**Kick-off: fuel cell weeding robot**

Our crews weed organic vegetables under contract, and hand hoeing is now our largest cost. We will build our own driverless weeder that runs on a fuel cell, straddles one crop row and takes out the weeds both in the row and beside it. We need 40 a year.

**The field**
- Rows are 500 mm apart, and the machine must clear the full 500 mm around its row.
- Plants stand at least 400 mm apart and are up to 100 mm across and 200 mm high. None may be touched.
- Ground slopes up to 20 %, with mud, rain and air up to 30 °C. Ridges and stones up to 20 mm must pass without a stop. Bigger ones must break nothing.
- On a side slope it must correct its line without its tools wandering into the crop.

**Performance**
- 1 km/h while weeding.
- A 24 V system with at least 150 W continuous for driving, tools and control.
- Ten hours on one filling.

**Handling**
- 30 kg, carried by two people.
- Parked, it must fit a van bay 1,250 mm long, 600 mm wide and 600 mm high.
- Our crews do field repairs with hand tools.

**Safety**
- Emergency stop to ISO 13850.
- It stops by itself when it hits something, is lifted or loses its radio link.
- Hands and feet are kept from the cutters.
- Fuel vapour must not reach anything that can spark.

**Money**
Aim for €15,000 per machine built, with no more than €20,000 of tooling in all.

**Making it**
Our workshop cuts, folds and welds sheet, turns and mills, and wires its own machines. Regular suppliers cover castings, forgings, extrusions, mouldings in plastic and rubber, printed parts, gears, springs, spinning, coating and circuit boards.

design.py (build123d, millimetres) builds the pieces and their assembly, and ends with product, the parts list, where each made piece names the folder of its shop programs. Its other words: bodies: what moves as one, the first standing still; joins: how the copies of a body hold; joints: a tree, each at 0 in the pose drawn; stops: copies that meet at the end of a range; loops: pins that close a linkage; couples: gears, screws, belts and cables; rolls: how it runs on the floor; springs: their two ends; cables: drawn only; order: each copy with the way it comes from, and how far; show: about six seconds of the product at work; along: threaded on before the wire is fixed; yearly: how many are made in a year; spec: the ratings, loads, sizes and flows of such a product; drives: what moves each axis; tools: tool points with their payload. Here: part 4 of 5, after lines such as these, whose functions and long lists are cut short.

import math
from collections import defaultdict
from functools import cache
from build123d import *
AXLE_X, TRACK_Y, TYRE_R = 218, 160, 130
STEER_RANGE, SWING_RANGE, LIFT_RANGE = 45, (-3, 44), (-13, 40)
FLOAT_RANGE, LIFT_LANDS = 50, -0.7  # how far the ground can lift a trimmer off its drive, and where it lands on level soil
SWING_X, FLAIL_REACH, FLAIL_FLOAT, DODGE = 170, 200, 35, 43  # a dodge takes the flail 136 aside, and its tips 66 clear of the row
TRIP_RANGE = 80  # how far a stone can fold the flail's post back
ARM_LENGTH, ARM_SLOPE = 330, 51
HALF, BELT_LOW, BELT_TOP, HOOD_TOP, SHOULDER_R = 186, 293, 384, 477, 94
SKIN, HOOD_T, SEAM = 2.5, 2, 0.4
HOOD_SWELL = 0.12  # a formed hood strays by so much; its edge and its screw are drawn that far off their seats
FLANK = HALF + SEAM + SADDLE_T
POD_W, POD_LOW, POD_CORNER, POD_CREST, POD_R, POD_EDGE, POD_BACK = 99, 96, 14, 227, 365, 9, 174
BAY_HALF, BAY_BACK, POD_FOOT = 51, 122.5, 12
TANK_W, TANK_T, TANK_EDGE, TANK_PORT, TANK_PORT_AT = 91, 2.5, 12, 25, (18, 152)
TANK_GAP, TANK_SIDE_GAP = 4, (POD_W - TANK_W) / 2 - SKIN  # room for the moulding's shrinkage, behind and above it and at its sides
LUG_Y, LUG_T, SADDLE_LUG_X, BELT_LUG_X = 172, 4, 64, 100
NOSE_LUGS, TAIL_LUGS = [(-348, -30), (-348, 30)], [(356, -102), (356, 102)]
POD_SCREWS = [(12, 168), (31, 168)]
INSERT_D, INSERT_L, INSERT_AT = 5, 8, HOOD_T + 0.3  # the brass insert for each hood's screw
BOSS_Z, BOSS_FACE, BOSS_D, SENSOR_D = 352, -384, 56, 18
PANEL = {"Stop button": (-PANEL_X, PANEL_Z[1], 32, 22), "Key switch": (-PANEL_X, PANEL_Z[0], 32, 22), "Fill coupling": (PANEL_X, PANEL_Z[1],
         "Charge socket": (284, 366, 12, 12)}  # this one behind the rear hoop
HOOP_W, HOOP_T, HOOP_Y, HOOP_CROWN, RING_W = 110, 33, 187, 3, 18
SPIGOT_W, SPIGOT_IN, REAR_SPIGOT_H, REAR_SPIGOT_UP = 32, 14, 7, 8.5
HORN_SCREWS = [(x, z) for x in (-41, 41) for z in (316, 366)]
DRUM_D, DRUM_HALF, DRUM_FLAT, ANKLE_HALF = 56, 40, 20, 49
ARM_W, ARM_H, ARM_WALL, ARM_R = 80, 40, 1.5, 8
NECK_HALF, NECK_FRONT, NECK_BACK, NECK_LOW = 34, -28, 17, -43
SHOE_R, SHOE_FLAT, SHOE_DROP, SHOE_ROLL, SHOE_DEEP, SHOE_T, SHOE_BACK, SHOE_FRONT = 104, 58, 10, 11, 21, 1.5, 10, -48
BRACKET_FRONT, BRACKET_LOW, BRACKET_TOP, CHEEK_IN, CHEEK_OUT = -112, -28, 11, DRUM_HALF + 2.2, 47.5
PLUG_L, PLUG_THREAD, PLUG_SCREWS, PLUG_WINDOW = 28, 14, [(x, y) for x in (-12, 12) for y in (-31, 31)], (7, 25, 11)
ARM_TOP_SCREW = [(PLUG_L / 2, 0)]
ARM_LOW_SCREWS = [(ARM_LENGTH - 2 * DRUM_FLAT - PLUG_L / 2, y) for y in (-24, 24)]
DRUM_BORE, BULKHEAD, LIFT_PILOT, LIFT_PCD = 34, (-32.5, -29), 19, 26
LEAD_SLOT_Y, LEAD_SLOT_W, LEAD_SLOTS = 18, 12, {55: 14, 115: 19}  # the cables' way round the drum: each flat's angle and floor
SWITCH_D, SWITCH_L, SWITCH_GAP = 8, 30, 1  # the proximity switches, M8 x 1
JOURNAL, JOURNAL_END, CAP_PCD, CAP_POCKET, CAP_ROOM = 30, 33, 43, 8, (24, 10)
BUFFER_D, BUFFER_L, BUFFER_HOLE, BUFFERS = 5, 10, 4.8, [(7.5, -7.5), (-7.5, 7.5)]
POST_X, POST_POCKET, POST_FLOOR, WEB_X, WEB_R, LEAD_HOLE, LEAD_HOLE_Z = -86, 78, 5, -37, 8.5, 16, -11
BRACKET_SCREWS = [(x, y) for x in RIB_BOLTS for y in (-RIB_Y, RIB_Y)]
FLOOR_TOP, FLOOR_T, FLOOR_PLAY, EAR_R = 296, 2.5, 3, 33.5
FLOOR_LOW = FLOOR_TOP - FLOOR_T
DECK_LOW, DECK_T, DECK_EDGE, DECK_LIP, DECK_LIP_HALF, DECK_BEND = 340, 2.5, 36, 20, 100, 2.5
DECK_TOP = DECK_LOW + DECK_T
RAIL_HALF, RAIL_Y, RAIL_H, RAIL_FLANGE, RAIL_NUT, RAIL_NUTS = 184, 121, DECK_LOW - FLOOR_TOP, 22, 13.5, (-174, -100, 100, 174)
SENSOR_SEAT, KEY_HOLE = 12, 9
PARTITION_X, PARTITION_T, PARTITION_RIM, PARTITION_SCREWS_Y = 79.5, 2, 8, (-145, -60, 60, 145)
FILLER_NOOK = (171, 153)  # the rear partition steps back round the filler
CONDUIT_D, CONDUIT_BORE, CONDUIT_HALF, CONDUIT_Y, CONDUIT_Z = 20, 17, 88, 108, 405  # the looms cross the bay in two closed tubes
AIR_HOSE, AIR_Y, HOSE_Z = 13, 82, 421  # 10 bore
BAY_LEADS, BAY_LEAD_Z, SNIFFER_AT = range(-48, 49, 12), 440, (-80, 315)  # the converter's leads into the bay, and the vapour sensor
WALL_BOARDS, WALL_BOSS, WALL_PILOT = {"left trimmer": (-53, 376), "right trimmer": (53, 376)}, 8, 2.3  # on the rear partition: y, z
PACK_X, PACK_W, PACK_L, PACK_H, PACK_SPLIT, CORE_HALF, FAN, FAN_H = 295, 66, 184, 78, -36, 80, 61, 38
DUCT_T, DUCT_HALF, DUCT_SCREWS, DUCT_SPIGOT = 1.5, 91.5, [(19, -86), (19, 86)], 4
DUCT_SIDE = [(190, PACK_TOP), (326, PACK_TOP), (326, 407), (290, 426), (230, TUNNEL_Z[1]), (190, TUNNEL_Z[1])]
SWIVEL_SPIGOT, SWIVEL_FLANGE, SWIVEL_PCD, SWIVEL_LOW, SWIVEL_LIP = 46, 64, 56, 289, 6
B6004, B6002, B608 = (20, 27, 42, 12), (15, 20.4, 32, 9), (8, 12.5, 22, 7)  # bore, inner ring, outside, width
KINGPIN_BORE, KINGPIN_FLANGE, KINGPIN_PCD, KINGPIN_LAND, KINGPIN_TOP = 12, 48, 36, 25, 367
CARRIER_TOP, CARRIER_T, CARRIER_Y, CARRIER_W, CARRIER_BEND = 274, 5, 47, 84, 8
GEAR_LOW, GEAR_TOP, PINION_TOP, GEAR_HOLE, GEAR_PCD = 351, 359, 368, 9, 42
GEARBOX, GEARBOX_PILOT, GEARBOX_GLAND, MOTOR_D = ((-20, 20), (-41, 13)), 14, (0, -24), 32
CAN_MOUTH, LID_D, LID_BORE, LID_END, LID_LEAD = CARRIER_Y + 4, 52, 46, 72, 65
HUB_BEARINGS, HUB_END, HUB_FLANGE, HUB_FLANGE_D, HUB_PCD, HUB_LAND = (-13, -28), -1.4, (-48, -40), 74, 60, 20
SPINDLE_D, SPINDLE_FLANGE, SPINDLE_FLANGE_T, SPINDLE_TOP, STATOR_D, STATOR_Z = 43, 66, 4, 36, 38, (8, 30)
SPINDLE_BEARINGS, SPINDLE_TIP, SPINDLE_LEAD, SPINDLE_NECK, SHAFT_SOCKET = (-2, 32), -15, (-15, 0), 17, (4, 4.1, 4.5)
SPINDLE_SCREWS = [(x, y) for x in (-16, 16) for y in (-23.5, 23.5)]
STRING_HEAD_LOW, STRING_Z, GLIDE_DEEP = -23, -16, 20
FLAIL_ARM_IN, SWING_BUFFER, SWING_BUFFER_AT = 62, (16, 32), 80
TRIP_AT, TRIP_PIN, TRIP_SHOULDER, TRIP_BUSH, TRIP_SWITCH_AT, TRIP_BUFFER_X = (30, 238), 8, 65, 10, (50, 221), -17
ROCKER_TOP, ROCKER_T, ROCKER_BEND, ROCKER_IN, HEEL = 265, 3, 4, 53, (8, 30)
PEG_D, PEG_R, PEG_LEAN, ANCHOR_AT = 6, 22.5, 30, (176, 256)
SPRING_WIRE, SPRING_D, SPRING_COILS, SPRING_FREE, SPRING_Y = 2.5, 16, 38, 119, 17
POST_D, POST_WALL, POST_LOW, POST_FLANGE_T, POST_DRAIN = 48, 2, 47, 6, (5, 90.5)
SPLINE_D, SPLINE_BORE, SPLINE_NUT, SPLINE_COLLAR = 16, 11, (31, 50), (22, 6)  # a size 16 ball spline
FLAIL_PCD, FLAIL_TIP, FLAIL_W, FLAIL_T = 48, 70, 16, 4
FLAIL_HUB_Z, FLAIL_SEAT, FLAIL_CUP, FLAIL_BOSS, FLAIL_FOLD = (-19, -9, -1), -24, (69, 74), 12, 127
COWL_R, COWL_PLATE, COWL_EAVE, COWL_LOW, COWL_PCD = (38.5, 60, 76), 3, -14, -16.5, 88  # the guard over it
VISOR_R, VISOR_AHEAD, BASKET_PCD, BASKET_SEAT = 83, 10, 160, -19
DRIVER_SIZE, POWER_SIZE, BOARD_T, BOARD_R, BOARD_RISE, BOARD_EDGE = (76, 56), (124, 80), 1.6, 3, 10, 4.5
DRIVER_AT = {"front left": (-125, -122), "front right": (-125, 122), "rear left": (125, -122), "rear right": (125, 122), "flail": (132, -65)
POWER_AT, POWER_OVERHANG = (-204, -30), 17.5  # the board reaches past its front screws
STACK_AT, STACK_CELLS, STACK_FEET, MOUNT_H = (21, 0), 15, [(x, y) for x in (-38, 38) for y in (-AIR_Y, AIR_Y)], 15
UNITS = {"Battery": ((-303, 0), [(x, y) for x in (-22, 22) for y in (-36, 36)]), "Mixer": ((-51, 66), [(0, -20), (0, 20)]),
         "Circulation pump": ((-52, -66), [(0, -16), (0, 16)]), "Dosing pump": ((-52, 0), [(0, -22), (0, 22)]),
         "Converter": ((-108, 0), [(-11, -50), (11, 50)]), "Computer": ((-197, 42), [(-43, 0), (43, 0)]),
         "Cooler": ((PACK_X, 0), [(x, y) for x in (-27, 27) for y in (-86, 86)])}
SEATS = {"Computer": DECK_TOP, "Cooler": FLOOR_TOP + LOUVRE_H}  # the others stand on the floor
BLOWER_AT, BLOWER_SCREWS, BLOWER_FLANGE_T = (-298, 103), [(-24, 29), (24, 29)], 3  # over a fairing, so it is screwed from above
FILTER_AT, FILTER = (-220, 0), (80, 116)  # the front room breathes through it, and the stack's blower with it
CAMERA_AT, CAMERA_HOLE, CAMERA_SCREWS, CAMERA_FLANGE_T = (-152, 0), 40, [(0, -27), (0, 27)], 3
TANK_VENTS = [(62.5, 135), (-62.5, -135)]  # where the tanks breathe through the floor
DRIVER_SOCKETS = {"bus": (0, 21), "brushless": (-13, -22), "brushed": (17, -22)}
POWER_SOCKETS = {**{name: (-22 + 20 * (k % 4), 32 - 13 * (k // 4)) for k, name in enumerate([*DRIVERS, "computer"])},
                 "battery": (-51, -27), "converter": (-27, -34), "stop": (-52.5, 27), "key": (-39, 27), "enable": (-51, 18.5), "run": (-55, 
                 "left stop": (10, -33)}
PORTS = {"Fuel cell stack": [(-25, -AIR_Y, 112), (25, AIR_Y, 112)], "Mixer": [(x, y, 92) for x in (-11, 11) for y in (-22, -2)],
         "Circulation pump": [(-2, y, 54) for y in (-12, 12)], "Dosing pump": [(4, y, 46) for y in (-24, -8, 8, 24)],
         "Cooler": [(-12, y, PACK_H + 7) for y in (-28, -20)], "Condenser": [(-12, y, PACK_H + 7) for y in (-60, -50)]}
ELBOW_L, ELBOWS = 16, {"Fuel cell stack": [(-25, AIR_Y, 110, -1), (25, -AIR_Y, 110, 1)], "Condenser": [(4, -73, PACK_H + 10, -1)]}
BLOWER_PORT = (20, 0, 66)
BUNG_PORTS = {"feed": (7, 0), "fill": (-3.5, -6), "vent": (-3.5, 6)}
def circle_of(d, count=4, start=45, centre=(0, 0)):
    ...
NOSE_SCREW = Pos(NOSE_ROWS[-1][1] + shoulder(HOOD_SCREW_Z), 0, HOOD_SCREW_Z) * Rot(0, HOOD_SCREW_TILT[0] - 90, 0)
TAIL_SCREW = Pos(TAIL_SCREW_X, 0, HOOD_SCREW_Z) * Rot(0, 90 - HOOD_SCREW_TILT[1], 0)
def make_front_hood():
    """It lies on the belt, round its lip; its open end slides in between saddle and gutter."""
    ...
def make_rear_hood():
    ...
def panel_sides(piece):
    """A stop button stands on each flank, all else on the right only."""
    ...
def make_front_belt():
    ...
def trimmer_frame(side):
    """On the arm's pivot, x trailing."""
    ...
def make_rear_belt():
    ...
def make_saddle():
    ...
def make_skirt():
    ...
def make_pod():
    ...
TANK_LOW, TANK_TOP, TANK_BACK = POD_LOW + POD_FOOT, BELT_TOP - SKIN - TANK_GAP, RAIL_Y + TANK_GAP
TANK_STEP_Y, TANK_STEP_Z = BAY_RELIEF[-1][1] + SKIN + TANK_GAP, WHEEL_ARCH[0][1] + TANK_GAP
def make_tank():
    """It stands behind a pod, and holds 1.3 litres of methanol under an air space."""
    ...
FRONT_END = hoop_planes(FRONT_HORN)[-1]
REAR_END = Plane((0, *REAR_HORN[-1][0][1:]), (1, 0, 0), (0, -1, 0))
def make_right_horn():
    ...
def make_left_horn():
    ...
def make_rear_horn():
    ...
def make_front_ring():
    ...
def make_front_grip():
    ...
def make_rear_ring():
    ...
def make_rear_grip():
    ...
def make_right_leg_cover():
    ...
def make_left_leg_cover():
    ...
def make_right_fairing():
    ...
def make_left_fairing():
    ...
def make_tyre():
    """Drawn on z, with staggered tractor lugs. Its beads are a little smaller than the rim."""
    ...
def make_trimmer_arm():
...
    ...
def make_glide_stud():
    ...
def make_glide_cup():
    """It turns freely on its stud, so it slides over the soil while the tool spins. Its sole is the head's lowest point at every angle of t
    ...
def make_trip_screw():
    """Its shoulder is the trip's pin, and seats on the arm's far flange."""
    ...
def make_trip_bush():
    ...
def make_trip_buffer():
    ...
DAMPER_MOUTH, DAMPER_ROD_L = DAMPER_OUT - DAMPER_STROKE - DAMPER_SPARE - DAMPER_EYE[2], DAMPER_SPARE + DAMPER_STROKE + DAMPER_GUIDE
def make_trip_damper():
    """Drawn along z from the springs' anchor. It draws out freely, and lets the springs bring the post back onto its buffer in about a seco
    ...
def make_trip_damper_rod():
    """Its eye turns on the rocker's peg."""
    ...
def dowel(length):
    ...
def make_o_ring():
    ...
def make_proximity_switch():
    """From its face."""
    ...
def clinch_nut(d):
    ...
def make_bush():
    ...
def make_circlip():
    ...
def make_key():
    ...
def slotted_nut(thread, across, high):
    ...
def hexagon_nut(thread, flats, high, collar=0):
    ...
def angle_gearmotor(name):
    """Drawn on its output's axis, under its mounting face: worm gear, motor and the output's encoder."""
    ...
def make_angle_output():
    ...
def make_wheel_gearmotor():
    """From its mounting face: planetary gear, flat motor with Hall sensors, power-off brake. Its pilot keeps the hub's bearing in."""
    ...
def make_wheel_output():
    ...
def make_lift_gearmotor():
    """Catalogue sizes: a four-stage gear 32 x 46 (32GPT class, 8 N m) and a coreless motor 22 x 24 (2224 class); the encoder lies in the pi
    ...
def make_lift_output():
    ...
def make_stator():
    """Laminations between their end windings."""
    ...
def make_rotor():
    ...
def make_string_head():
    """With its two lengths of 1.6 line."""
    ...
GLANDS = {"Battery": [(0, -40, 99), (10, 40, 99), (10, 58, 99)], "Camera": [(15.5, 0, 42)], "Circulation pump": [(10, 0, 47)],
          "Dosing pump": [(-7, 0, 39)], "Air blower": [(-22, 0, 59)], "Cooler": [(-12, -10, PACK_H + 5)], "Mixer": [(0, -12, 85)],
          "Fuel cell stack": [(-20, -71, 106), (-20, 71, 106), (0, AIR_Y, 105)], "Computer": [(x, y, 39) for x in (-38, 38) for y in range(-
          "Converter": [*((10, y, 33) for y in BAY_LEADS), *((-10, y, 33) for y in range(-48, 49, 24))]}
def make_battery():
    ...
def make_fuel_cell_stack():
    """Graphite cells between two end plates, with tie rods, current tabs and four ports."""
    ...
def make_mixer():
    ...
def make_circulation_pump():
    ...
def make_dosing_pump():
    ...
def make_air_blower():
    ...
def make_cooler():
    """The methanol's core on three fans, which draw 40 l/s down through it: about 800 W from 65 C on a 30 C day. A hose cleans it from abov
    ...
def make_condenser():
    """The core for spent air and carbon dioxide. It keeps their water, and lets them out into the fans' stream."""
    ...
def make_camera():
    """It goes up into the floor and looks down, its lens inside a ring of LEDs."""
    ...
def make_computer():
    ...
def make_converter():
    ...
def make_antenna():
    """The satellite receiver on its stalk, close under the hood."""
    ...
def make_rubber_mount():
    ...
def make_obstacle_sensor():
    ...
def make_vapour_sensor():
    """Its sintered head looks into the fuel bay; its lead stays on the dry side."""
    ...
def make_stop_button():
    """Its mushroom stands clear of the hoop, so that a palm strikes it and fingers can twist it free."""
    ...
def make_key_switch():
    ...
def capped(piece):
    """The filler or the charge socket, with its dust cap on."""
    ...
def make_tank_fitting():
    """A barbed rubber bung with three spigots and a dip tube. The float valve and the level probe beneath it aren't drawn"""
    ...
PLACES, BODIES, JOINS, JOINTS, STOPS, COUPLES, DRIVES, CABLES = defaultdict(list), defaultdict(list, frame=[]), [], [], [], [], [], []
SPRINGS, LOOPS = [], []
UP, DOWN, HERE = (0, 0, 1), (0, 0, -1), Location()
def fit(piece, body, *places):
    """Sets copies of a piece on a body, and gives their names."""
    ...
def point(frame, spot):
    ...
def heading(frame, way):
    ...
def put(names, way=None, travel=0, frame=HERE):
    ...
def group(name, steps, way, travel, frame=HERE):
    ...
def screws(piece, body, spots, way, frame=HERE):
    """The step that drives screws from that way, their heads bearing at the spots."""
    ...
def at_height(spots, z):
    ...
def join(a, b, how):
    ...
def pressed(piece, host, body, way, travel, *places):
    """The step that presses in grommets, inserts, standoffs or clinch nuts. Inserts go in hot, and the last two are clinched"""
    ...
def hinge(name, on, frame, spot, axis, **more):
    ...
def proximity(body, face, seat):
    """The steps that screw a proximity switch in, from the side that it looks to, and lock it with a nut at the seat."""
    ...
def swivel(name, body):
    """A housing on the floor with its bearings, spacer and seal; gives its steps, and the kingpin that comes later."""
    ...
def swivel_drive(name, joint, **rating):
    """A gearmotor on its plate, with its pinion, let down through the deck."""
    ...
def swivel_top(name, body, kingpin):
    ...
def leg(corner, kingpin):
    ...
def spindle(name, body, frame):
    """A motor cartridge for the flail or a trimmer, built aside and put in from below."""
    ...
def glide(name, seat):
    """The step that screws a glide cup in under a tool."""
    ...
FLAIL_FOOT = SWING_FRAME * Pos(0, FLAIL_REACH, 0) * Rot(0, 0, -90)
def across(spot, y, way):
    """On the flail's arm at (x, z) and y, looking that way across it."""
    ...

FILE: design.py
def flail(kingpin, buffers):
    body, rocks, head, foot, frame = "flail arm", "flail rocker", "flail head", FLAIL_FOOT, FLAIL_FOOT * Pos(0, 0, POST_LOW)
    arm, (rocker, guide, shaft) = fit("Flail arm", body, foot), (fit(piece, rocks, foot) for piece in ("Rocker", "Post guide", "Ball spline shaft"))
    nut, holder, post, flange = (fit(piece, head, foot) for piece in ("Ball spline nut", "Post sleeve", "Post", "Post flange"))
    join(flange, post, "weld")  # TIG fillet
    join(shaft, guide, "glue")
    join(nut, holder, "glue")
    cheek, flank = ROCKER_IN / 2 + ROCKER_T, FLAIL_ARM_IN / 2 + DECK_T
    peg, anchor = (Vector(point(foot, (x, 0, z))) for x, z in (PEG_AT, ANCHOR_AT))
    pull = (anchor - peg).normalized()
    hooks = [Pos(0, side * SPRING_Y, 0) * Plane(peg - pull * (PEG_D + SPRING_WIRE) / 2, pull.cross(Vector(0, 1, 0)), pull).location for side in (-1, 1)]
    springs = fit("Trip spring", body, *hooks)
    SPRINGS.extend({"copy": spring, "from": [rocks, point(hook, (0, 0, 0))], "to": [body, point(hook, (0, 0, SPRING_L))]}
                   for spring, hook in zip(springs, hooks))
    hinge("flail swing", "frame", SWING_FRAME, (0, 0, BELT_LOW), UP, moves=body, range=list(SWING_RANGE))
    STOPS.extend({"joint": "flail swing", "at": end, "between": [arm[0], buffer]} for end, buffer in zip(SWING_RANGE, buffers))
    hinge("flail trip", body, foot, (TRIP_AT[0], 0, TRIP_AT[1]), (0, -1, 0), moves=rocks, range=[0, TRIP_RANGE],
          after={"flail float": 10})  # the head dips as it starts to fold, and the soil lifts it by that much
    STOPS.extend({"joint": "flail trip", "at": end, "between": rocker + other} for end, other in ((0, ["Trip buffer-1"]), (TRIP_RANGE, arm)))
    strut = Plane(anchor, (0, 1, 0), -pull).location
    damper = fit("Trip damper", "trip damper", strut) + fit("Trip damper rod", "trip damper rod", strut)
    hinge("trip damper", body, strut, (0, 0, 0), (1, 0, 0))
    JOINTS.append({"name": "trip damper rod", "type": "slide", "on": "trip damper", "moves": "trip damper rod",
                   "at": point(strut, (0, 0, DAMPER_MOUTH)), "axis": heading(strut, UP)})
    LOOPS.append({"between": ["trip damper rod", rocks], "at": point(strut, (0, 0, PIN_SPAN)), "axis": heading(strut, (1, 0, 0))})
    JOINTS.append({"name": "flail float", "type": "slide", "on": rocks, "moves": head, "at": point(foot, (0, 0, NUT_LOW + SPLINE_NUT[1] / 2)),
                   "axis": list(UP), "range": [0, FLAIL_FLOAT], "holds_by": "load"})  # it hangs on its collar until the ground lifts it
    STOPS.extend({"joint": "flail float", "at": end, "between": nut + other} for end, other in ((0, shaft), (FLAIL_FLOAT, guide)))
    hanger = [put(shaft + nut), put(holder, DOWN, 45), put(guide, UP, 45), put(rocker, UP, 60),
              screws("Screw M5x12", rocks, at_height(GUIDE_SCREWS, ROCKER_TOP), UP, foot),
              *(pressed("Trip bush", rocker, rocks, UP, 4, across(TRIP_AT, side * cheek, side)) for side in (-1, 1)),
              put(damper, (1, 0, 0), 40, foot), pressed("Spring peg", rocker, rocks, UP, 61, across(PEG_AT, -30, 1))]
    steps = [put(arm), pressed("Trip buffer", arm, body, DOWN, 6, foot * Pos(TRIP_BUFFER_X, 0, ARM_LOW)),
             pressed("Arm grommet", arm, body, UP, 6, foot * Pos(0, 0, CARRIER_TOP)),
             *proximity(body, across(TRIP_SWITCH_AT, cheek + SWITCH_GAP, -1), across(TRIP_SWITCH_AT, flank, 1)),
             put(kingpin, UP, 6), screws("Screw M5x12", body, at_height(circle_of(KINGPIN_PCD), ARM_LOW), DOWN, SWING_FRAME),
             *group(rocks, hanger, DOWN, 60), put(fit("Trip screw", body, across(TRIP_AT, FLAIL_ARM_IN / 2, -1)), (0, -1, 0), 78, foot),
             put(fit("Trip nut", body, across(TRIP_AT, flank, 1)), (0, 1, 0), 10, foot),
             pressed("Spring anchor", arm, body, UP, 71, across(ANCHOR_AT, -35, 1)), put(springs, DOWN, 25),
             *group("post", [put(post), put(flange, DOWN, 5)], DOWN, 85),
             screws("Screw M4x8", head, [(POST_D / 2, 0, z) for z in SLEEVE_SCREWS], (1, 0, 0), foot),
             *spindle("flail rotor", head, frame), screws("Screw M4x10", head, at_height(SPINDLE_SCREWS, -SPINDLE_FLANGE_T), DOWN, frame),
             put(fit("Flail guard", head, frame), DOWN, 20), screws("Screw M4x8", head, at_height(COWL_SCREWS, -COWL_PLATE), DOWN, frame),
             put(fit("Flail hub", "flail rotor", frame), DOWN, 30)]
    for k in range(3):
        pin = frame * Rot(0, 0, 120 * k) * Pos(FLAIL_PCD / 2, 0, FLAIL_HUB_Z[0])
        hinge(f"flail {k + 1}", "flail rotor", pin, (0, 0, -2), UP, range=[-FLAIL_FOLD, FLAIL_FOLD],
              holds_by="load")  # its own speed holds it out
        steps += [put(fit("Flail", f"flail {k + 1}", pin * Pos(0, 0, -FLAIL_T - 0.5)), DOWN, 12),
                  put(fit("Shoulder screw", "flail rotor", pin * Rot(180, 0, 0)), DOWN, 16)]
    steps += [glide("flail rotor", frame * Pos(0, 0, FLAIL_SEAT)), put(fit("Flail basket", head, frame), DOWN, 30),
              screws("Tapping screw 13", head, at_height(BASKET_SCREWS, BASKET_SEAT), DOWN, frame)]
    return group(body, steps, DOWN, 80) + swivel_top("flail", body, kingpin)


def arm_frame(side):
    return trimmer_frame(side) * Rot(0, ARM_SLOPE, 0)


def ankle_frame(side):
    return arm_frame(side) * Pos(ARM_LENGTH, 0, 0) * Rot(0, -ARM_SLOPE, 0)


def drop_switch(side):
    """On the face of the switch that sees the drum while the arm rides on the soil, and loses it when the arm hangs."""
    return trimmer_frame(side) * Pos(-DRUM_D / 2 - SWITCH_GAP, 0, 0) * Rot(0, 90, 0)


def trimmer(side, name):
    pivot, along, foot, body = trimmer_frame(side), arm_frame(side), ankle_frame(side), name + " arm"
    axle, root, mount, ends = along * Rot(-90, 0, 0), along * Pos(DRUM_FLAT, 0, 0), foot * Pos(0, 0, NECK_LOW - SHOE_T), (HERE, Rot(180, 0, 0))
    bracket, drum = fit("Bracket", "frame", pivot), fit("Drum", body, axle)
    caps = fit("Motor cap", "frame", axle) + fit("Pivot cap", "frame", axle * ends[1])
    bushes, dog = fit("Bush", body, *(axle * e for e in ends)), fit("Lift dog", name + " float", axle * ends[1])
    buffers = fit("Lift buffer", "frame", *(axle * ends[1] * Pos(x, y, JOURNAL_END) for x, y in BUFFERS))
    motor = fit("Lift gearmotor output", name + " float", axle * Pos(0, 0, BULKHEAD[1])) + fit("Lift gearmotor", body, axle * Pos(0, 0, BULKHEAD[1]))
    join(bushes, drum, "press")
    join(buffers, caps[1:], "press")
    hinge(name + " float", "frame", pivot, (0, 0, 0), (0, -1, 0), range=[0, FLOAT_RANGE])
    STOPS.extend({"joint": name + " float", "at": end, "between": [dog[0], other]} for end, other in ((0, buffers[0]), (FLOAT_RANGE, caps[1])))
    hinge(name + " lift", name + " float", pivot, (0, 0, 0), (0, -1, 0), moves=body, range=list(LIFT_RANGE))  # at work: lowest, so it floats both ways
    DRIVES.append({"joint": name + " lift", "by": motor, "rated": 4.5, "peak": 6.5, "speed": 20})  # 4 W, 1093:1; the peak is at the driver's 0.36 A
    head = [put(fit("Ankle", body, foot)), put(fit("Shoe", body, foot * Pos(SHOE_BACK, 0, NECK_LOW)), DOWN, 5), *spindle(name, body, mount),
            screws("Tapping screw 16", body, at_height(SPINDLE_SCREWS, -SPINDLE_FLANGE_T), DOWN, mount),
            put(fit("String head", name, mount), DOWN, 28), glide(name, mount * Pos(0, 0, STRING_HEAD_LOW))]
    barrel = [put(drum), put(motor, UP, 85, axle), screws("Countersunk screw", body, at_height(LIFT_SCREWS, BULKHEAD[0]), DOWN, axle),
              put(bushes[:1], UP, 12, axle), put(bushes[1:], DOWN, 8, axle), put(dog, DOWN, 10, axle),
              put(fit("Arm plug", body, root * Rot(0, 90, 0)), (1, 0, 0), 5, root),
              screws("Screw M4x35", body, [(PLUG_L, y, z) for z, y in PLUG_SCREWS], (1, 0, 0), root),
              put(fit("Trimmer arm", body, root), (1, 0, 0), PLUG_L + 6, root),
              screws("Screw M5x12", body, at_height(ARM_TOP_SCREW, -ARM_H / 2), DOWN, root),
              *group(name + " head", head, (1, 0, 0), PLUG_L + 2, root),
              screws("Tapping screw 16", body, at_height(ARM_LOW_SCREWS, -ARM_H / 2), DOWN, root)]
    steps = [put(bracket), pressed("Bracket grommet", bracket, "frame", UP, 9, pivot * Pos(WEB_X, LEAD_SLOT_Y, LEAD_HOLE_Z) * Rot(0, 90, 0)),
             *proximity("frame", drop_switch(side), pivot * Pos(WEB_X, 0, 0) * Rot(0, 90, 0)), *group(body, barrel, (1, 0, 0), 60, pivot)]
    steps += [put(caps[:1], UP, 16, axle), *group(name + " cap", [put(caps[1:]), put(buffers, UP, BUFFER_L + 1, axle)], DOWN, 16, axle),
              *(screws("Countersunk screw", "frame", at_height(CAP_SCREWS, CAP_TOP), UP, axle * end) for end in ends)]
    bolts = screws("Screw M6x14", "frame", at_height(BRACKET_SCREWS, BRACKET_LOW + POST_FLOOR), UP, pivot)
    return [*group(name + " unit", steps, (1, 0, 0), 85, pivot), bolts]


def unit_frame(unit):
    others = {"Fuel cell stack": Pos(*STACK_AT, FLOOR_TOP + MOUNT_H), "Camera": Pos(*CAMERA_AT, FLOOR_LOW), "Air blower": Pos(*BLOWER_AT, FLOOR_TOP),
              "Condenser": Pos(PACK_X, 0, SEATS["Cooler"])}
    return others[unit] if unit in others else Pos(*UNITS[unit][0], SEATS.get(unit, FLOOR_TOP))


def standoffs(sheet, spots, z):
    return pressed("Board standoff", sheet, "frame", DOWN, BOARD_RISE + 1, *(Pos(x, y, z) for x, y in spots))


def boards(piece, middles, posts, z):
    return [put(fit(piece, "frame", *(Pos(x, y, z + BOARD_RISE) for x, y in middles)), UP, 60),
            screws("Screw M3x6", "frame", at_height(posts, z + BOARD_RISE + BOARD_T), UP)]


def pad(piece, host, frame, spot, along, way):
    """The step that sticks a self-adhesive foam pad on a face that looks that way."""
    names = fit(piece, "frame", frame * Plane(spot, along, way).location)
    join(names, host, "glue")
    return put(names, way, 5, frame)


def rail(k):
    frame = SIDES[k] * Pos(0, RAIL_Y, FLOOR_TOP + RAIL_H / 2) * Rot(90, 0, 0)
    channel = fit("Rail", "frame", frame)
    steps = [put(channel), pad("Tank pad", channel, frame, (0, 0, 0), (1, 0, 0), DOWN)]
    for side in (-1, 1):
        nuts = fit("Clinch nut M5", "frame", *(frame * Plane((x, side * (RAIL_H / 2 - DECK_T), RAIL_NUT), z_dir=(0, -side, 0)).location
                                               for x in RAIL_NUTS))
        join(nuts, channel, "press")  # clinched
        steps.append({"put": nuts, "path": [heading(frame, (0, -3 * side, 0)), heading(frame, (0, 0, 15))]})
    plugs = fit("Rail plug", "frame", *(frame * Pos(way * (PARTITION_X - PARTITION_RIM / 2), 0, 0) for way in (-1, 1)))
    join(plugs, channel, "glue")
    return group(f"rail {k + 1}", steps + [put(plugs, UP, RAIL_FLANGE, frame)], UP, 50)


def wall_board(name):
    return wall_frame(1, *WALL_BOARDS[name]) * Pos(0, 0, WALL_BOSS)


SNIFFER_FRAME = wall_frame(-1, *SNIFFER_AT) * Pos(0, 0, -PARTITION_T) * Rot(180, 0, 0)


def fuel_bay():
    """Both partitions with what hangs on them, the conduits between them, and the duct from the cooling pack."""
    steps = []
    for way, piece in ((-1, "Front partition"), (1, "Rear partition")):
        wall = fit(piece, "frame", HERE)
        aside = [put(wall), *(pressed(kind, wall, "frame", UP, 5, *(wall_frame(way, *s) for s in spots)) for kind, spots in WALL_GROMMETS[way].items())]
        if way < 0:
            aside += [put(fit("Vapour sensor", "frame", SNIFFER_FRAME), UP, 27, SNIFFER_FRAME),
                      put(fit("Sensor nut", "frame", wall_frame(-1, *SNIFFER_AT)), (-1, 0, 0), 25)]
        else:
            for name in WALL_BOARDS:
                aside += [put(fit("Driver board", "frame", wall_board(name)), (1, 0, 0), 10),
                          screws("Tapping screw 9.5", "frame", at_height(board_holes(DRIVER_SIZE), BOARD_T), UP, wall_board(name))]
        steps += [*group(piece.lower(), aside, UP, 150), screws("Tapping screw 13", "frame", at_height(PARTITION_SCREWS[way], FLOOR_LOW), DOWN)]
    conduits = fit("Conduit", "frame", *(Pos(0, side * CONDUIT_Y, CONDUIT_Z) * Rot(0, 90, 0) for side in (-1, 1)))
    duct, seal = fit("Air duct", "frame", HERE), fit("Intake seal", "frame", HERE)
    JOINS.extend([conduit, f"Conduit grommet-{k + 1}", "press"] for k, conduit in enumerate(conduits))
    join(seal, duct, "glue")
    return steps + [put(conduits, (-1, 0, 0), 2 * CONDUIT_HALF), {"put": duct, "path": [[DUCT_SPIGOT + 1, 0, 0], [0, 0, 100]]},
                    screws("Screw M4x10", "frame", at_height(DUCT_SCREWS, PACK_H + 3), UP, unit_frame("Cooler")), put(seal, UP, 10)]


def bay_seals(way):
    """The steps that stick foam strips round a partition: against its belt, and under its hood."""
    wall, x = [("Front" if way < 0 else "Rear") + " partition-1"], way * (PARTITION_X - PARTITION_RIM / 2)
    flanks = fit("Flank seal", "frame", Pos(FILLER_NOOK[0] - PARTITION_RIM / 2 if way > 0 else x, 0, 0), Pos(x, 0, 0) * SIDES[1])
    arch_seal = fit(("Front" if way < 0 else "Rear") + " hood seal", "frame", HERE)
    join(flanks + arch_seal, wall, "glue")
    return [put([name], (0, side, 0), 8) for name, side in zip(flanks, (1, -1))], put(arch_seal, UP, 90)

def chassis():
    floor, kingpins, stack, camera = fit("Floor", "frame", HERE), {}, unit_frame("Fuel cell stack"), unit_frame("Camera")
    steps = [put(floor), standoffs(floor, driver_posts(ON_FLOOR), FLOOR_LOW),
             pressed("Hose grommet", floor, "frame", UP, 6, *(Pos(x, y, FLOOR_TOP) for x, y in TANK_VENTS)),
             pressed("Clinch nut M4", floor, "frame", UP, 3, *(Pos(x, y, FLOOR_TOP) for x, y in FLOOR_NUTS[0])),
             pressed("Clinch nut M4", floor, "frame", UP, 3, *(Pos(x, y, FLOOR_LOW) * Rot(180, 0, 0) for x, y in FLOOR_NUTS[1]))]
    buffers = fit("Swing buffer", "frame", *(Pos(x, y, FLOOR_LOW) for x, y in SWING_BUFFERS))
    steps += [put(buffers, DOWN, 5), screws("Screw M6x14", "frame", at_height(SWING_BUFFERS, FLOOR_TOP), UP)]
    for name in SWIVELS:
        more, kingpins[name] = swivel(name, "flail arm" if name == "flail" else name + " leg")
        steps += more
    steps += [*rail(0), *rail(1), screws("Screw M5x8", "frame", at_height(RAIL_SCREWS, FLOOR_LOW), DOWN),
              put(fit("Rib", "frame", *RIBS), UP, 50), screws("Screw M5x12", "frame", at_height(FLOOR_BOLTS, FLOOR_LOW), DOWN)]
    for way, names in DECKS.items():
        piece = "Front deck" if way < 0 else "Rear deck"
        sheet = fit(piece, "frame", HERE)
        nuts = pressed("Clinch nut M4", sheet, "frame", UP, 3,
                       *(Pos(x, y, DECK_LOW) * Rot(180, 0, 0) for name in names for x, y in plate_screws(name)))
        steps += [*group(piece.lower(), [put(sheet), nuts, standoffs(sheet, driver_posts(names[:2]) + (POWER_POSTS if way < 0 else []), DECK_LOW)],
                         UP, 30),
                  screws("Screw M4x10", "frame", at_height([s for n in names for s in spots_in(SWIVELS[n], circle_of(SWIVEL_PCD))], DECK_TOP), UP)]
    steps += [screws("Screw M5x8", "frame", at_height(RAIL_SCREWS, DECK_TOP), UP), screws("Screw M5x12", "frame", at_height(TAB_BOLTS, DECK_TOP), UP)]
    for corner in CORNERS:  # 15 W, 150:1 times 2.1; it has no brake, but its worm locks itself
        steps += swivel_drive(corner, corner + " steering", rated=5, peak=8, speed=60, brake=True)
    steps += swivel_drive("flail", "flail swing", rated=2, peak=3, speed=600)  # 30 W, 14:1 times 2.1
    for names, z in ((CORNERS, DECK_LOW), (ON_FLOOR, FLOOR_LOW)):
        steps += boards("Driver board", [DRIVER_AT[name] for name in names], driver_posts(names), z)
    units = {unit: fit(unit, "frame", unit_frame(unit)) for unit in (*UNITS, "Air blower")}
    units["Cooler"] += fit("Condenser", "frame", unit_frame("Condenser"))
    steps += [*boards("Power board", [POWER_AT], POWER_POSTS, DECK_LOW),
              *group("stack", [put(fit("Fuel cell stack", "frame", stack)),
                               put(fit("Rubber mount", "frame", *(stack * Pos(x, y, -MOUNT_H) for x, y in STACK_FEET)), DOWN, 9)], UP, 60),
              put(fit("Louvre", "frame", Pos(PACK_X, 0, FLOOR_TOP)), UP, 60), *(put(names, UP, 120) for names in units.values()),
              screws("Screw M4x8", "frame", at_height(FLOOR_SCREWS, FLOOR_LOW), DOWN),
              screws("Screw M4x20", "frame", at_height(unit_screws("Cooler"), FLOOR_LOW), DOWN),
              screws("Screw M4x8", "frame", at_height(BLOWER_SCREWS, BLOWER_FLANGE_T), UP, unit_frame("Air blower")),
              screws("Screw M4x8", "frame", at_height(unit_screws("Computer"), DECK_LOW), DOWN),
              put(fit("Camera", "frame", camera), DOWN, 45), screws("Screw M4x8", "frame", at_height(CAMERA_SCREWS, -CAMERA_FLANGE_T), DOWN, camera),
              put(fit("Antenna", "frame", unit_frame("Computer") * Pos(0, 0, 34)), UP, 12),
              pressed("Floor plug", floor, "frame", DOWN, 6, Pos(*KEY_WAY, FLOOR_LOW)),
              pressed("Front air filter", floor, "frame", DOWN, 12, Pos(*FILTER_AT, FLOOR_LOW))]
    for corner in CORNERS:
        steps += leg(corner, kingpins[corner])
    return steps + flail(kingpins["flail"], buffers) + fuel_bay()


def hoop(way):
    """Horns, rings and grip, glued together and screwed to their belt from inside."""
    frame = Pos(way * AXLE_X, 0, 0)
    if way < 0:
        flip = lambda v: (v.X, -v.Y, v.Z)
        ends = [frame * FRONT_END.location, frame * Plane(flip(FRONT_END.origin), flip(-FRONT_END.x_dir), flip(FRONT_END.z_dir)).location]
        grip, rings = fit("Front grip", "frame", frame), fit("Front ring", "frame", *ends)
        horns = fit("Right horn", "frame", frame) + fit("Left horn", "frame", frame)
    else:
        ends = [frame * turn * REAR_END.location for turn in SIDES]
        grip = fit("Rear grip", "frame", frame)
        rings = fit("Rear ring", "frame", *(frame * turn * Pos(0, REAR_END.origin.Y - RING_W / 2, 0) for turn in SIDES))
        horns = fit("Rear horn", "frame", *(frame * turn for turn in SIDES))
    join(horns + rings, grip, "glue")
    steps = [put(grip), *(put([name], DOWN, RING_W + SPIGOT_IN + 2, end) for name, end in zip(rings + horns, 2 * ends))]
    return group(f"{'front' if way < 0 else 'rear'} hoop", steps, UP,
                 110) + [screws("Tapping screw 13", "frame", [(x, side * (HALF - SKIN), z) for x, z in HORN_SCREWS], (0, -side, 0), frame)
                         for side in (-1, 1)]


def panel_frame(piece, side=1):
    return Pos(PANEL[piece][0], side * HALF, PANEL[piece][1]) * Rot(-90 * side, 0, 0)


def belt(way, screw):
    """A belt with its hoop, what stands in its flank, and the insert for its hood."""
    body = fit("Front belt" if way < 0 else "Rear belt", "frame", HERE)
    steps = [put(body), pressed("Insert", body, "frame", UP, INSERT_L + 1, screw * Pos(0, 0, -INSERT_AT)), *hoop(way)]
    for piece, (x, _, deep, d) in PANEL.items():
        for side in panel_sides(piece) if way * x > 0 else ():
            seat = panel_frame(piece, side)
            steps += [put(fit(piece, "frame", seat), UP, deep + 1, seat),
                      put(fit("Switch nut" if d == 22 else "Socket nut", "frame", seat * Pos(0, 0, -SKIN) * Rot(180, 0, 0)), DOWN, deep, seat)]
    return steps


def shell():
    nose = NOSE_FRAME
    front = [*belt(-1, NOSE_SCREW), put(fit("Nose boss", "frame", nose), UP, 5, nose),
             put(fit("Obstacle sensor", "frame", nose), UP, 45, nose),
             put(fit("Sensor nut", "frame", nose * Pos(0, 0, -SENSOR_SEAT - 4)), DOWN, 18, nose)]
    flanks, arches = zip(bay_seals(-1), bay_seals(1))
    steps = [*flanks[0], *flanks[1], *group("front shell", front, UP, 180), *group("rear shell", belt(1, TAIL_SCREW), UP, 180),
             screws("Tapping screw 16", "frame", at_height(NOSE_LUGS + TAIL_LUGS, FLOOR_LOW), DOWN), *arches]
    for turn in SIDES:
        skirt = fit("Skirt", "frame", turn)
        steps += [{"put": skirt, "path": [[0, 0, -1], heading(turn, (0, 120, 0))]},
                  pad("Tank pad", skirt, turn, (-31, TANK_STEP_Y - TANK_GAP, 150), UP, (0, 1, 0))]
    steps.append(screws("Tapping screw 16", "frame", at_height(SHELL_SCREWS[4:], FLOOR_TOP + LUG_T), UP))
    for k, turn in enumerate(SIDES):
        tank, fitting = fit("Tank", "frame", turn), fit("Tank fitting", "frame", turn * Pos(*TANK_PORT_AT, TANK_TOP))
        pod = fit("Pod", "frame", turn)
        pads = [pad("Tank pad", pod, turn, (0, POD_BACK + 7, TANK_TOP + TANK_GAP), (1, 0, 0), DOWN),
                *(pad("Tank side pad", pod, turn, (side * (POD_W / 2 - SKIN), FLANK, (POD_LOW + BELT_TOP) / 2), UP, (-side, 0, 0)) for side in (-1, 1))]
        join(fitting, tank, "press")
        steps += [*group(f"tank {k + 1}", [put(tank), put(fitting, UP, 270)], (0, 1, 0), 90, turn),
                  *group(f"pod {k + 1}", [put(pod), *pads], (0, 1, 0), 70, turn),
                  screws("Tapping screw 13", "frame", at_height(POD_SCREWS, POD_LOW - 3), DOWN, turn)]
    steps += [put(fit("Saddle", "frame", HERE), UP, 190), screws("Tapping screw 16", "frame", at_height(SHELL_SCREWS[:4], FLOOR_TOP + LUG_T), UP)]
    steps += trimmer(-1, "left trimmer") + trimmer(1, "right trimmer")
    for way, piece, spot in ((-1, "Front hood", NOSE_SCREW), (1, "Rear hood", TAIL_SCREW)):  # each slides in under its hoop and the saddle
        steps += [put(fit(piece, "frame", HERE), (way, 0, 0), 380), screws("Screw M4x10", "frame", [(0, 0, HOOD_SWELL)], UP, spot)]
    return steps


SIDES = (HERE, Rot(0, 0, 180))
NOSE_FRAME = Pos(BOSS_FACE, 0, BOSS_Z) * Rot(0, -90, 0)
ORDER = chassis() + shell()


# ======== Cables and hoses
# Each cable ends in a keyed plug, whose contacts are pushed home after it is threaded; ties hold the looms. Neither is drawn
def cable(d, finish, *legs):
    """Runs through corners, rounded to over three diameters. A leg is (body, frame, corner, corner, ...)."""
    corners = [(body, Vector(point(frame, spot))) for body, frame, *spots in legs for spot in spots]
    ways = [(b[1] - a[1]).normalized() for a, b in zip(corners, corners[1:])]
    through = [(*corners[0], ways[0])]
    for (body, here), a, b in zip(corners[1:], ways, ways[1:]):
        run = (3.2 * d) * math.tan(math.acos(min(1, a.dot(b))) / 2)
        through += [(body, here - a * run, a), (body, here + b * run, b)] if run > 0.5 else [(body, here, a)]
    through.append((*corners[-1], ways[-1]))
    CABLES.append({"d": d, "finish": finish, "through": [[body, [round(v, 2) for v in spot], [round(v, 3) for v in way]] for body, spot,
                                                         way in through]})


def over(start, height, *more):
    """Up from a socket to a height, and on along it."""
    return "frame", HERE, start, *((*s[:2], height) for s in (start, *more))


def arch(d, finish, start, end, height, *via):
    cable(d, finish, over(start, height, *via, end), ("frame", HERE, end))


def driver_socket(name, socket, out=0):
    """A socket's mouth, or a point so far before it."""
    board = wall_board(name) if name in WALL_BOARDS else Pos(*DRIVER_AT[name], (FLOOR_LOW if name in ON_FLOOR else DECK_LOW) + BOARD_RISE)
    return point(board, (*DRIVER_SOCKETS[socket], BOARD_T + 5 + out))


def power_socket(name):
    return point(Pos(*POWER_AT, DECK_LOW + BOARD_RISE + BOARD_T + 5), POWER_SOCKETS[name])


def gland(unit, k=0):
    return point(unit_frame(unit), GLANDS[unit][k])


def port(unit, k=0):
    return point(unit_frame(unit), PORTS[unit][k])


def elbow(unit, k=0):
    x, y, z, way = ELBOWS[unit][k]
    return point(unit_frame(unit), (x + way * ELBOW_L, y, z))


def lane(side, k):
    """One of six ways side by side through a conduit: its y and z."""
    return circle_of(10, 6, 0, (side * CONDUIT_Y, CONDUIT_Z))[k]


BLACK_LEAD, RED_LEAD, GREY_LEAD, HOSE = "black rubber", "red plastic", "grey plastic", "white plastic"


def through_conduit(d, finish, start, way, via, *rest):
    """From a socket in the front room through a conduit, and on through the corners."""
    y, z = way
    cable(d, finish, over(start, z, *via, (-CONDUIT_HALF - 24, y), (CONDUIT_HALF + 14, y)), *rest)


def drive_wiring():
    run, bore = CARRIER_TOP + 3, -3
    for name, frame in SWIVELS.items():
        arch(3.5, GREY_LEAD, point(GEARBOXES[name], (*GEARBOX_GLAND, DECK_TOP + 6)), driver_socket(name, "brushed"), 378)
    for name in CORNERS:
        frame, reach = SWIVELS[name], CARRIER_Y + CARRIER_T + 3
        cable(4.5, BLACK_LEAD, over(driver_socket(name, "brushless"), 388, spots_in(frame, [(0, 0)])[0]),
              (name + " leg", frame, (0, 0, GEAR_LOW), (0, bore, FLOOR_TOP + 9), (0, bore, run), (0, reach, run), (0, reach, 230), (0, LID_LEAD, 180),
               (0, LID_LEAD, TYRE_R + 19)))
    # The flail's cable lies in a loop on the arm, which the trip draws on; it goes down the spline's shaft, and a turn in the post takes up the float.
    kingpin = lambda y: [(FLAIL_REACH, y, GEAR_LOW), (FLAIL_REACH - bore, y, FLOOR_TOP + 9), (FLAIL_REACH - bore, y, run), (FLAIL_REACH - 32, y, run)]
    cable(4, BLACK_LEAD, over(driver_socket("flail", "brushless"), 388, (SWING_X, -1.8)),
          ("flail arm", FLAIL_FOOT, *kingpin(-1.8), (130, -25, run), (62, -25, run), (62, 23, run), (112, 23, run), (112, -25, run + 5),
           (50, -25, run + 5), (24, 0, run + 8), (0, 0, run + 8)),
          ("flail rocker", FLAIL_FOOT, (0, 0, ROCKER_TOP), (0, 0, NUT_LOW - 12), (14, -6, 130)),
          ("flail head", FLAIL_FOOT, (10, 15.5, 120), (-10, 13, 111), (*SPINDLE_LEAD, 102), (*SPINDLE_LEAD, POST_LOW + STATOR_Z[1])))
    (x, z), tail, way = TRIP_SWITCH_AT, ROCKER_IN / 2 + ROCKER_T + SWITCH_GAP + SWITCH_L, lane(-1, 0)
    through_conduit(3, GREY_LEAD, gland("Computer", 5), way, [(-135, -20)], ("frame", HERE, (SWING_X, -70, 396), (SWING_X, 2.2, 396)),
                    ("flail arm", FLAIL_FOOT, *kingpin(2.2), (140, 28, run), (x, 28, run), (x, tail + 12, run), (x, tail + 12, z), (x, tail, z)))
    for side, name in ((-1, "left trimmer"), (1, "right trimmer")):
        pivot, arm = trimmer_frame(side), name + " arm"
        for d, finish, socket, y, height in ((4, BLACK_LEAD, "brushless", LEAD_SLOT_Y - 3, 382), (3.5, GREY_LEAD, "brushed", LEAD_SLOT_Y + 3, 376)):
            # both wrap round the drum's flats as the arm rises, and draw the 20 that this takes from a bow and a loop in the arm
            bow = [(arm, arm_frame(side), (0, y, -20), (21, y, -11), (60, y, -9), (125, -28, -6), (200, 28, -6), (ARM_LENGTH - 70, 0, -7)),
                   (arm, ankle_frame(side), (SPINDLE_LEAD[0], 0, 7), (SPINDLE_LEAD[0], 0, NECK_LOW - SHOE_T + STATOR_Z[1]))]
            loop = [(arm, arm_frame(side), (0, y, -20), (21, y, -13), (110, y, -13), (110, y, 11), (52, y, 11), (32, y, -8), (12, y, -9), (5, y, -9.5))]
            cable(d, finish, ("frame", HERE, driver_socket(name, socket), driver_socket(name, socket, 14), (150, side * 85, height),
                              (190, side * 125, height), (*spots_in(pivot, [(POST_X, y)])[0], height)),
                  ("frame", pivot, (POST_X, y, LEAD_HOLE_Z), (WEB_X + 3, y, LEAD_HOLE_Z)), *(bow if socket == "brushless" else loop))
        way, back = lane(side, 4), point(drop_switch(side), (0, 0, -SWITCH_L - 13))
        through_conduit(3, GREY_LEAD, gland("Computer", 7 + side), way, [(-135, 40 + 30 * side)],
                        ("frame", HERE, (*back[:2], way[1]), back, point(drop_switch(side), (0, 0, -SWITCH_L))))
    for name in ("front left", "front right"):
        arch(4.5, RED_LEAD, power_socket(name), driver_socket(name, "bus"), 396)
    for name, side, k in (("rear left", -1, 3), ("rear right", 1, 0), ("flail", -1, 5), ("left trimmer", -1, 1), ("right trimmer", 1, 3)):
        way, end, before = lane(side, k), driver_socket(name, "bus"), driver_socket(name, "bus", 34)
        turn = [(before[0], *way), before] if name in WALL_BOARDS else [(*end[:2], way[1])]
        through_conduit(4.5, RED_LEAD, power_socket(name), way, [], ("frame", HERE, *turn, end))


def supply_wiring():
    arch(7, RED_LEAD, gland("Battery"), power_socket("battery"), 425)
    dry = len(BAY_LEADS)  # the converter's leads that stay in the front room
    arch(5, RED_LEAD, gland("Converter", dry + 1), power_socket("converter"), 420)
    arch(3, RED_LEAD, gland("Converter", dry + 2), power_socket("run"), 416)
    arch(3, GREY_LEAD, gland("Converter", dry + 3), gland("Computer", 9), 426)
    arch(3, GREY_LEAD, gland("Converter", dry + 4), gland("Air blower"), 410, (-150, 92))
    cable(3, GREY_LEAD, ("frame", SNIFFER_FRAME, (0, 0, -26)), over(point(SNIFFER_FRAME, (0, 0, -40)), 345, gland("Converter", dry)),
          ("frame", HERE, gland("Converter", dry)))
    probes = [point(turn, (*TANK_PORT_AT, TANK_TOP + 9)) for turn in SIDES]
    ends = [probes[1], gland("Circulation pump"), gland("Fuel cell stack", 0), None, gland("Dosing pump"), gland("Fuel cell stack", 2),
            gland("Fuel cell stack", 1), probes[0], gland("Mixer")]
    for k, (y, end) in enumerate(zip(BAY_LEADS, ends)):
        finish = {2: BLACK_LEAD, 6: RED_LEAD}.get(k, GREY_LEAD)
        if end:
            arch(4, finish, gland("Converter", k), end, BAY_LEAD_Z, *([(-PARTITION_X + 11, y)] if end[1] != y else []))
        else:
            cable(4, finish, over(gland("Converter", k), BAY_LEAD_Z, (-20, y)), tunnel(-43, HOSE_Z - 6, gland("Cooler")))
    arch(4, RED_LEAD, power_socket("computer"), gland("Computer", 4), 398)
    arch(3, GREY_LEAD, power_socket("enable"), gland("Computer", 0), 432)
    arch(3, BLACK_LEAD, gland("Camera"), gland("Computer", 7), 412, (-136.5, 42))
    arch(3, BLACK_LEAD, point(unit_frame("Computer"), (0, 24, 104)), gland("Computer", 3), 415)
    cable(3, BLACK_LEAD, ("frame", NOSE_FRAME, (0, 0, -28)), over(point(NOSE_FRAME, (0, 0, -40)), 408, gland("Computer", 1)),
          ("frame", HERE, gland("Computer", 1)))
    contact = lambda piece, back, x=0, y=-11: point(panel_frame(piece), (x, y, back - PANEL[piece][2]))
    for back, end, height, via in ((4, power_socket("key"), 408, (-240, 92)), (10, gland("Battery", 1), 414, (-250, 100))):
        cable(3, RED_LEAD, ("frame", HERE, contact("Key switch", back, -11, 0)), over(contact("Key switch", back, -23, 0), height, via, end),
              ("frame", HERE, end))
    arch(4, RED_LEAD, contact("Stop button", 4), power_socket("stop"), 402, (-255, 98))
    arch(4, RED_LEAD, point(panel_frame("Stop button", -1), (0, 11, 4 - PANEL["Stop button"][2])), power_socket("left stop"), 402)
    way, back = lane(1, 1), contact("Charge socket", -14, 0, 0)
    through_conduit(4, RED_LEAD, gland("Battery", 2), way, [], ("frame", HERE, (200, *way), (*back[:2], way[1]), back, contact("Charge socket", 0, 0, 0)))


def tunnel(y, z, end):
    """The leg through the duct's tunnel, and down into the cooling pack."""
    return "frame", HERE, (PARTITION_X - 22, y, z), (DUCT_SIDE[0][0] + 20, y, z), (*end[:2], z), end


def hoses():
    for k, turn in enumerate(SIDES):
        spigot_of = lambda use: point(turn * Pos(*TANK_PORT_AT), (*BUNG_PORTS[use], TANK_TOP + 20))
        inlet = point(panel_frame("Fill coupling"), (-11, 0, 5 + 8 * k - PANEL["Fill coupling"][2]))  # its tails point forward, into the bay
        arch(6, HOSE, spigot_of("feed"), port("Dosing pump", 3 - 3 * k), 434)
        arch(6, HOSE, spigot_of("vent"), (*TANK_VENTS[k], FLOOR_LOW - 3), 420)
        cable(6, HOSE, ("frame", HERE, inlet, (BAY_HALF + 13, inlet[1], inlet[2]), (BAY_HALF + 13, 150 + 8 * k, 424 + 10 * k)),
              ("frame", HERE, *([(40, 60, 456), (-14, -60, 456)] if k else []), (*spigot_of("fill")[:2], 424 + 10 * k), spigot_of("fill")))
    for start, end, height in ((("Dosing pump", 2), ("Mixer", 3), 412), (("Mixer", 0), ("Circulation pump", 1), 424),
                               (("Circulation pump", 0), ("Fuel cell stack", 0), 448)):
        arch(6, HOSE, port(*start), port(*end), height)
    for start, height, y, z, end in ((("Fuel cell stack", 1), 448, -50, HOSE_Z, ("Cooler", 1)), (("Mixer", 2), 414, -57, HOSE_Z - 7, ("Cooler", 0)),
                                     (("Mixer", 1), 432, -64, HOSE_Z, ("Condenser", 1)), (("Dosing pump", 1), 420, -71, HOSE_Z, ("Condenser", 0))):
        cable(6, HOSE, over(port(*start), height, (20, y + 10)), tunnel(y, z, port(*end)))
    blower = point(unit_frame("Air blower"), BLOWER_PORT)
    cable(AIR_HOSE, HOSE, over(blower, HOSE_Z, (-150, AIR_Y), elbow("Fuel cell stack", 0)))
    end = elbow("Condenser")
    cable(AIR_HOSE, HOSE, ("frame", HERE, elbow("Fuel cell stack", 1), (DUCT_SIDE[0][0] + 12, -AIR_Y, HOSE_Z), (end[0] - 20, *end[1:]), end))


drive_wiring()
supply_wiring()
hoses()


def copies(piece, shape):
    return [place * shape for place in PLACES[piece]]


if __name__ == "__main__":
    assembly = Compound(children=[
        *copies("Air blower", make_air_blower()),  # Air blower
        *copies("Air duct", make_air_duct()),  # Air duct
        *copies("Air grommet", grommet("Air grommet")),  # Air grommet
        *copies("Ankle", make_ankle()),  # Ankle
        *copies("Antenna", make_antenna()),  # Antenna
        *copies("Arm grommet", grommet("Arm grommet")),  # Arm grommet
        *copies("Arm plug", make_arm_plug()),  # Arm plug
        *copies("Ball spline nut", make_spline_nut()),  # Ball spline nut
        *copies("Ball spline shaft", make_spline_shaft()),  # Ball spline shaft
        *copies("Battery", make_battery()),  # Battery
        *copies("Blanking plug", make_blanking_plug()),  # Blanking plug
        *copies("Board standoff", plain_ring(3, 4.2, 0, BOARD_RISE)),  # Board standoff
        *copies("Bracket", make_bracket()),  # Bracket
        *copies("Bracket grommet", grommet("Bracket grommet")),  # Bracket grommet
        *copies("Bush", make_bush()),  # Bush
        *copies("Cable grommet", grommet("Cable grommet")),  # Cable grommet
        *copies("Camera", make_camera()),  # Camera
        *copies("Carrier", make_carrier()),  # Carrier
        *copies("Charge socket", capped("Charge socket")),  # Charge socket
        *copies("Circlip", make_circlip()),  # Circlip
        *copies("Circulation pump", make_circulation_pump()),  # Circulation pump
        *copies("Clinch nut M4", clinch_nut(4)),  # Clinch nut M4
        *copies("Clinch nut M5", clinch_nut(5)),  # Clinch nut M5
        *copies("Computer", make_computer()),  # Computer
        *copies("Condenser", make_condenser()),  # Condenser
        *copies("Conduit", plain_ring(CONDUIT_BORE, CONDUIT_D, -CONDUIT_HALF, CONDUIT_HALF)),  # Conduit
        *copies("Conduit grommet", grommet("Conduit grommet")),  # Conduit grommet
        *copies("Converter", make_converter()),  # Converter
        *copies("Cooler", make_cooler()),  # Cooler
        *copies("Dosing pump", make_dosing_pump()),  # Dosing pump
        *copies("Driver board", make_driver_board()),  # Driver board
        *copies("Drum", make_drum()),  # Drum
        *copies("Fairing stay", make_fairing_stay()),  # Fairing stay
        *copies("Fill coupling", capped("Fill coupling")),  # Fill coupling
        *copies("Flail", make_flail()),  # Flail
        *copies("Flail arm", make_flail_arm()),  # Flail arm
        *copies("Flail basket", make_flail_basket()),  # Flail basket
        *copies("Flail guard", make_flail_guard()),  # Flail guard
        *copies("Flail hub", make_flail_hub()),  # Flail hub
        *copies("Flail motor rotor", make_rotor()),  # Flail motor rotor
        *copies("Flail motor stator", make_stator()),  # Flail motor stator
        *copies("Flank seal", make_flank_seal()),  # Flank seal
        *copies("Floor", make_floor()),  # Floor
        *copies("Floor plug", make_floor_plug()),  # Floor plug
        *copies("Front air filter", make_air_filter()),  # Front air filter
        *copies("Front belt", make_front_belt()),  # Front belt
        *copies("Front deck", make_front_deck()),  # Front deck
        *copies("Front grip", make_front_grip()),  # Front grip
        *copies("Front hood", make_front_hood()),  # Front hood
        *copies("Front hood seal", hood_seal(-1)),  # Front hood seal
        *copies("Front partition", make_front_partition()),  # Front partition
        *copies("Front ring", make_front_ring()),  # Front ring
        *copies("Fuel cell stack", make_fuel_cell_stack()),  # Fuel cell stack
        *copies("Gear", make_gear()),  # Gear
        *copies("Glide cup", make_glide_cup()),  # Glide cup
        *copies("Glide cup stud", make_glide_stud()),  # Glide cup stud
        *copies("Hose grommet", grommet("Hose grommet")),  # Hose grommet
        *copies("Hub", make_hub()),  # Hub
        *copies("Hub bearing inner ring", inner_ring(B6002)),  # Hub bearing inner ring
        *copies("Hub bearing outer ring", outer_ring(B6002)),  # Hub bearing outer ring
        *copies("Hub cap", make_hub_cap()),  # Hub cap
        *copies("Hub seal", lip_seal(HUB_LAND, B6002[2])),  # Hub seal
        *copies("Insert", plain_ring(4, INSERT_D, -INSERT_L, 0)),  # Insert
        *copies("Intake seal", make_intake_seal()),  # Intake seal
        *copies("Key", make_key()),  # Key
        *copies("Key switch", make_key_switch()),  # Key switch
        *copies("Kingpin", make_kingpin()),  # Kingpin
        *copies("Kingpin bearing inner ring", inner_ring(B6004)),  # Kingpin bearing inner ring
        *copies("Kingpin bearing outer ring", outer_ring(B6004)),  # Kingpin bearing outer ring
        *copies("Kingpin grommet", grommet("Kingpin grommet")),  # Kingpin grommet
        *copies("Kingpin seal", lip_seal(KINGPIN_LAND, B6004[2])),  # Kingpin seal
        *copies("Kingpin spacer", make_kingpin_spacer()),  # Kingpin spacer
        *copies("Left fairing", make_left_fairing()),  # Left fairing
        *copies("Left horn", make_left_horn()),  # Left horn

        *copies("Left leg cover", make_left_leg_cover()),  # Left leg cover
        *copies("Lid grommet", grommet("Lid grommet")),  # Lid grommet
        *copies("Lid seal", make_o_ring()),  # Lid seal
        *copies("Lift buffer", make_lift_buffer()),  # Lift buffer
        *copies("Lift dog", make_lift_dog()),  # Lift dog
        *copies("Lift gearmotor", make_lift_gearmotor()),  # Lift gearmotor
        *copies("Lift gearmotor output", make_lift_output()),  # Lift gearmotor output
        *copies("Locknut", slotted_nut(20, 32, 6)),  # Locknut
        *copies("Louvre", make_louvre()),  # Louvre
        *copies("Mixer", make_mixer()),  # Mixer
        *copies("Motor can", make_motor_can()),  # Motor can
        *copies("Motor cap", make_motor_cap()),  # Motor cap
        *copies("Motor lid", make_motor_lid()),  # Motor lid
        *copies("Motor plate", make_motor_plate()),  # Motor plate
        *copies("Nose boss", make_nose_boss()),  # Nose boss
        *copies("Obstacle sensor", make_obstacle_sensor()),  # Obstacle sensor
        *copies("Pinion", make_pinion()),  # Pinion
        *copies("Pivot cap", make_pivot_cap()),  # Pivot cap
        *copies("Pod", make_pod()),  # Pod
        *copies("Post", make_post()),  # Post
        *copies("Post flange", make_post_flange()),  # Post flange
        *copies("Post guide", make_post_guide()),  # Post guide
        *copies("Post sleeve", make_post_sleeve()),  # Post sleeve
        *copies("Power board", make_power_board()),  # Power board
        *copies("Proximity nut", hexagon_nut(SWITCH_D, 13, 4)),  # Proximity nut
        *copies("Proximity switch", make_proximity_switch()),  # Proximity switch
        *copies("Rail", make_rail()),  # Rail
        *copies("Rail plug", make_rail_plug()),  # Rail plug
        *copies("Rear belt", make_rear_belt()),  # Rear belt
        *copies("Rear deck", make_rear_deck()),  # Rear deck
        *copies("Rear grip", make_rear_grip()),  # Rear grip
        *copies("Rear hood", make_rear_hood()),  # Rear hood
        *copies("Rear hood seal", hood_seal(1)),  # Rear hood seal
        *copies("Rear horn", make_rear_horn()),  # Rear horn
        *copies("Rear partition", make_rear_partition()),  # Rear partition
        *copies("Rear ring", make_rear_ring()),  # Rear ring
        *copies("Rib", make_rib()),  # Rib
        *copies("Right fairing", make_right_fairing()),  # Right fairing
        *copies("Right horn", make_right_horn()),  # Right horn
        *copies("Right leg cover", make_right_leg_cover()),  # Right leg cover
        *copies("Rim", make_rim()),  # Rim
        *copies("Rocker", make_rocker()),  # Rocker
        *copies("Rubber mount", make_rubber_mount()),  # Rubber mount
        *copies("Saddle", make_saddle()),  # Saddle
        *copies("Sensor nut", hexagon_nut(SENSOR_D, 24, 4)),  # Sensor nut
        *copies("Set screw", make_set_screw()),  # Set screw
        *copies("Shoe", make_shoe()),  # Shoe
        *copies("Shoulder screw", make_shoulder_screw()),  # Shoulder screw
        *copies("Skirt", make_skirt()),  # Skirt
        *copies("Socket nut", slotted_nut(12, 19, 4)),  # Socket nut
        *copies("Spindle bearing inner ring", inner_ring(B608)),  # Spindle bearing inner ring
        *copies("Spindle bearing outer ring", outer_ring(B608)),  # Spindle bearing outer ring
        *copies("Spindle grommet", grommet("Spindle grommet")),  # Spindle grommet
        *copies("Spindle housing", make_spindle_housing()),  # Spindle housing
        *copies("Spindle lid", make_spindle_lid()),  # Spindle lid
        *copies("Spindle shaft", make_spindle_shaft()),  # Spindle shaft
        *copies("Spring anchor", dowel(70)),  # Spring anchor
        *copies("Spring peg", dowel(60)),  # Spring peg
        *copies("Steering gearmotor", angle_gearmotor("Steering gearmotor")),  # Steering gearmotor
        *copies("Steering gearmotor output", make_angle_output()),  # Steering gearmotor output
        *copies("Stop button", make_stop_button()),  # Stop button
        *copies("String head", make_string_head()),  # String head
        *copies("Swing buffer", make_swing_buffer()),  # Swing buffer
        *copies("Swing gearmotor", angle_gearmotor("Swing gearmotor")),  # Swing gearmotor
        *copies("Swing gearmotor output", make_angle_output()),  # Swing gearmotor output
        *copies("Swing grommet", grommet("Swing grommet")),  # Swing grommet
        *copies("Switch nut", slotted_nut(22, 29, 5)),  # Switch nut
        *copies("Swivel housing", make_swivel_housing()),  # Swivel housing
        *copies("Tank", make_tank()),  # Tank
        *copies("Tank fitting", make_tank_fitting()),  # Tank fitting
        *copies("Tank pad", tank_pad("Tank pad")),  # Tank pad
        *copies("Tank side pad", tank_pad("Tank side pad")),  # Tank side pad
        *copies("Trimmer arm", make_trimmer_arm()),  # Trimmer arm
        *copies("Trimmer motor rotor", make_rotor()),  # Trimmer motor rotor
        *copies("Trimmer motor stator", make_stator()),  # Trimmer motor stator
        *copies("Trip buffer", make_trip_buffer()),  # Trip buffer
        *copies("Trip bush", make_trip_bush()),  # Trip bush
        *copies("Trip damper", make_trip_damper()),  # Trip damper
        *copies("Trip damper rod", make_trip_damper_rod()),  # Trip damper rod
        *copies("Trip nut", hexagon_nut(6, 10, 5.2, 1.8)),  # Trip nut
        *copies("Trip screw", make_trip_screw()),  # Trip screw
        *copies("Trip spring", make_trip_spring()),  # Trip spring
        *copies("Tyre", make_tyre()),  # Tyre
        *copies("Vapour sensor", make_vapour_sensor()),  # Vapour sensor
        *copies("Wheel gearmotor", make_wheel_gearmotor()),  # Wheel gearmotor
        *copies("Wheel gearmotor output", make_wheel_output()),  # Wheel gearmotor output
        *copies("Wheel sleeve", make_wheel_sleeve()),  # Wheel sleeve
        *copies("Countersunk screw", screw("Countersunk screw")),  # Countersunk screw
        *copies("Screw M3x6", screw("Screw M3x6")),  # Screw M3x6
        *copies("Screw M4x10", screw("Screw M4x10")),  # Screw M4x10
        *copies("Screw M4x12", screw("Screw M4x12")),  # Screw M4x12
        *copies("Screw M4x20", screw("Screw M4x20")),  # Screw M4x20
        *copies("Screw M4x35", screw("Screw M4x35")),  # Screw M4x35
        *copies("Screw M4x45", screw("Screw M4x45")),  # Screw M4x45
        *copies("Screw M4x8", screw("Screw M4x8")),  # Screw M4x8
        *copies("Screw M5x12", screw("Screw M5x12")),  # Screw M5x12
        *copies("Screw M5x16", screw("Screw M5x16")),  # Screw M5x16
        *copies("Screw M5x8", screw("Screw M5x8")),  # Screw M5x8
        *copies("Screw M6x14", screw("Screw M6x14")),  # Screw M6x14
        *copies("Tapping screw 13", screw("Tapping screw 13")),  # Tapping screw 13
        *copies("Tapping screw 16", screw("Tapping screw 16")),  # Tapping screw 16
        *copies("Tapping screw 9.5", screw("Tapping screw 9.5")),  # Tapping screw 9.5
    ])

ORANGE, SILVER, DARK, RED, METAL = "#f29a1c", "#aab1be", "#39464a", "#d8283c", "aluminium"
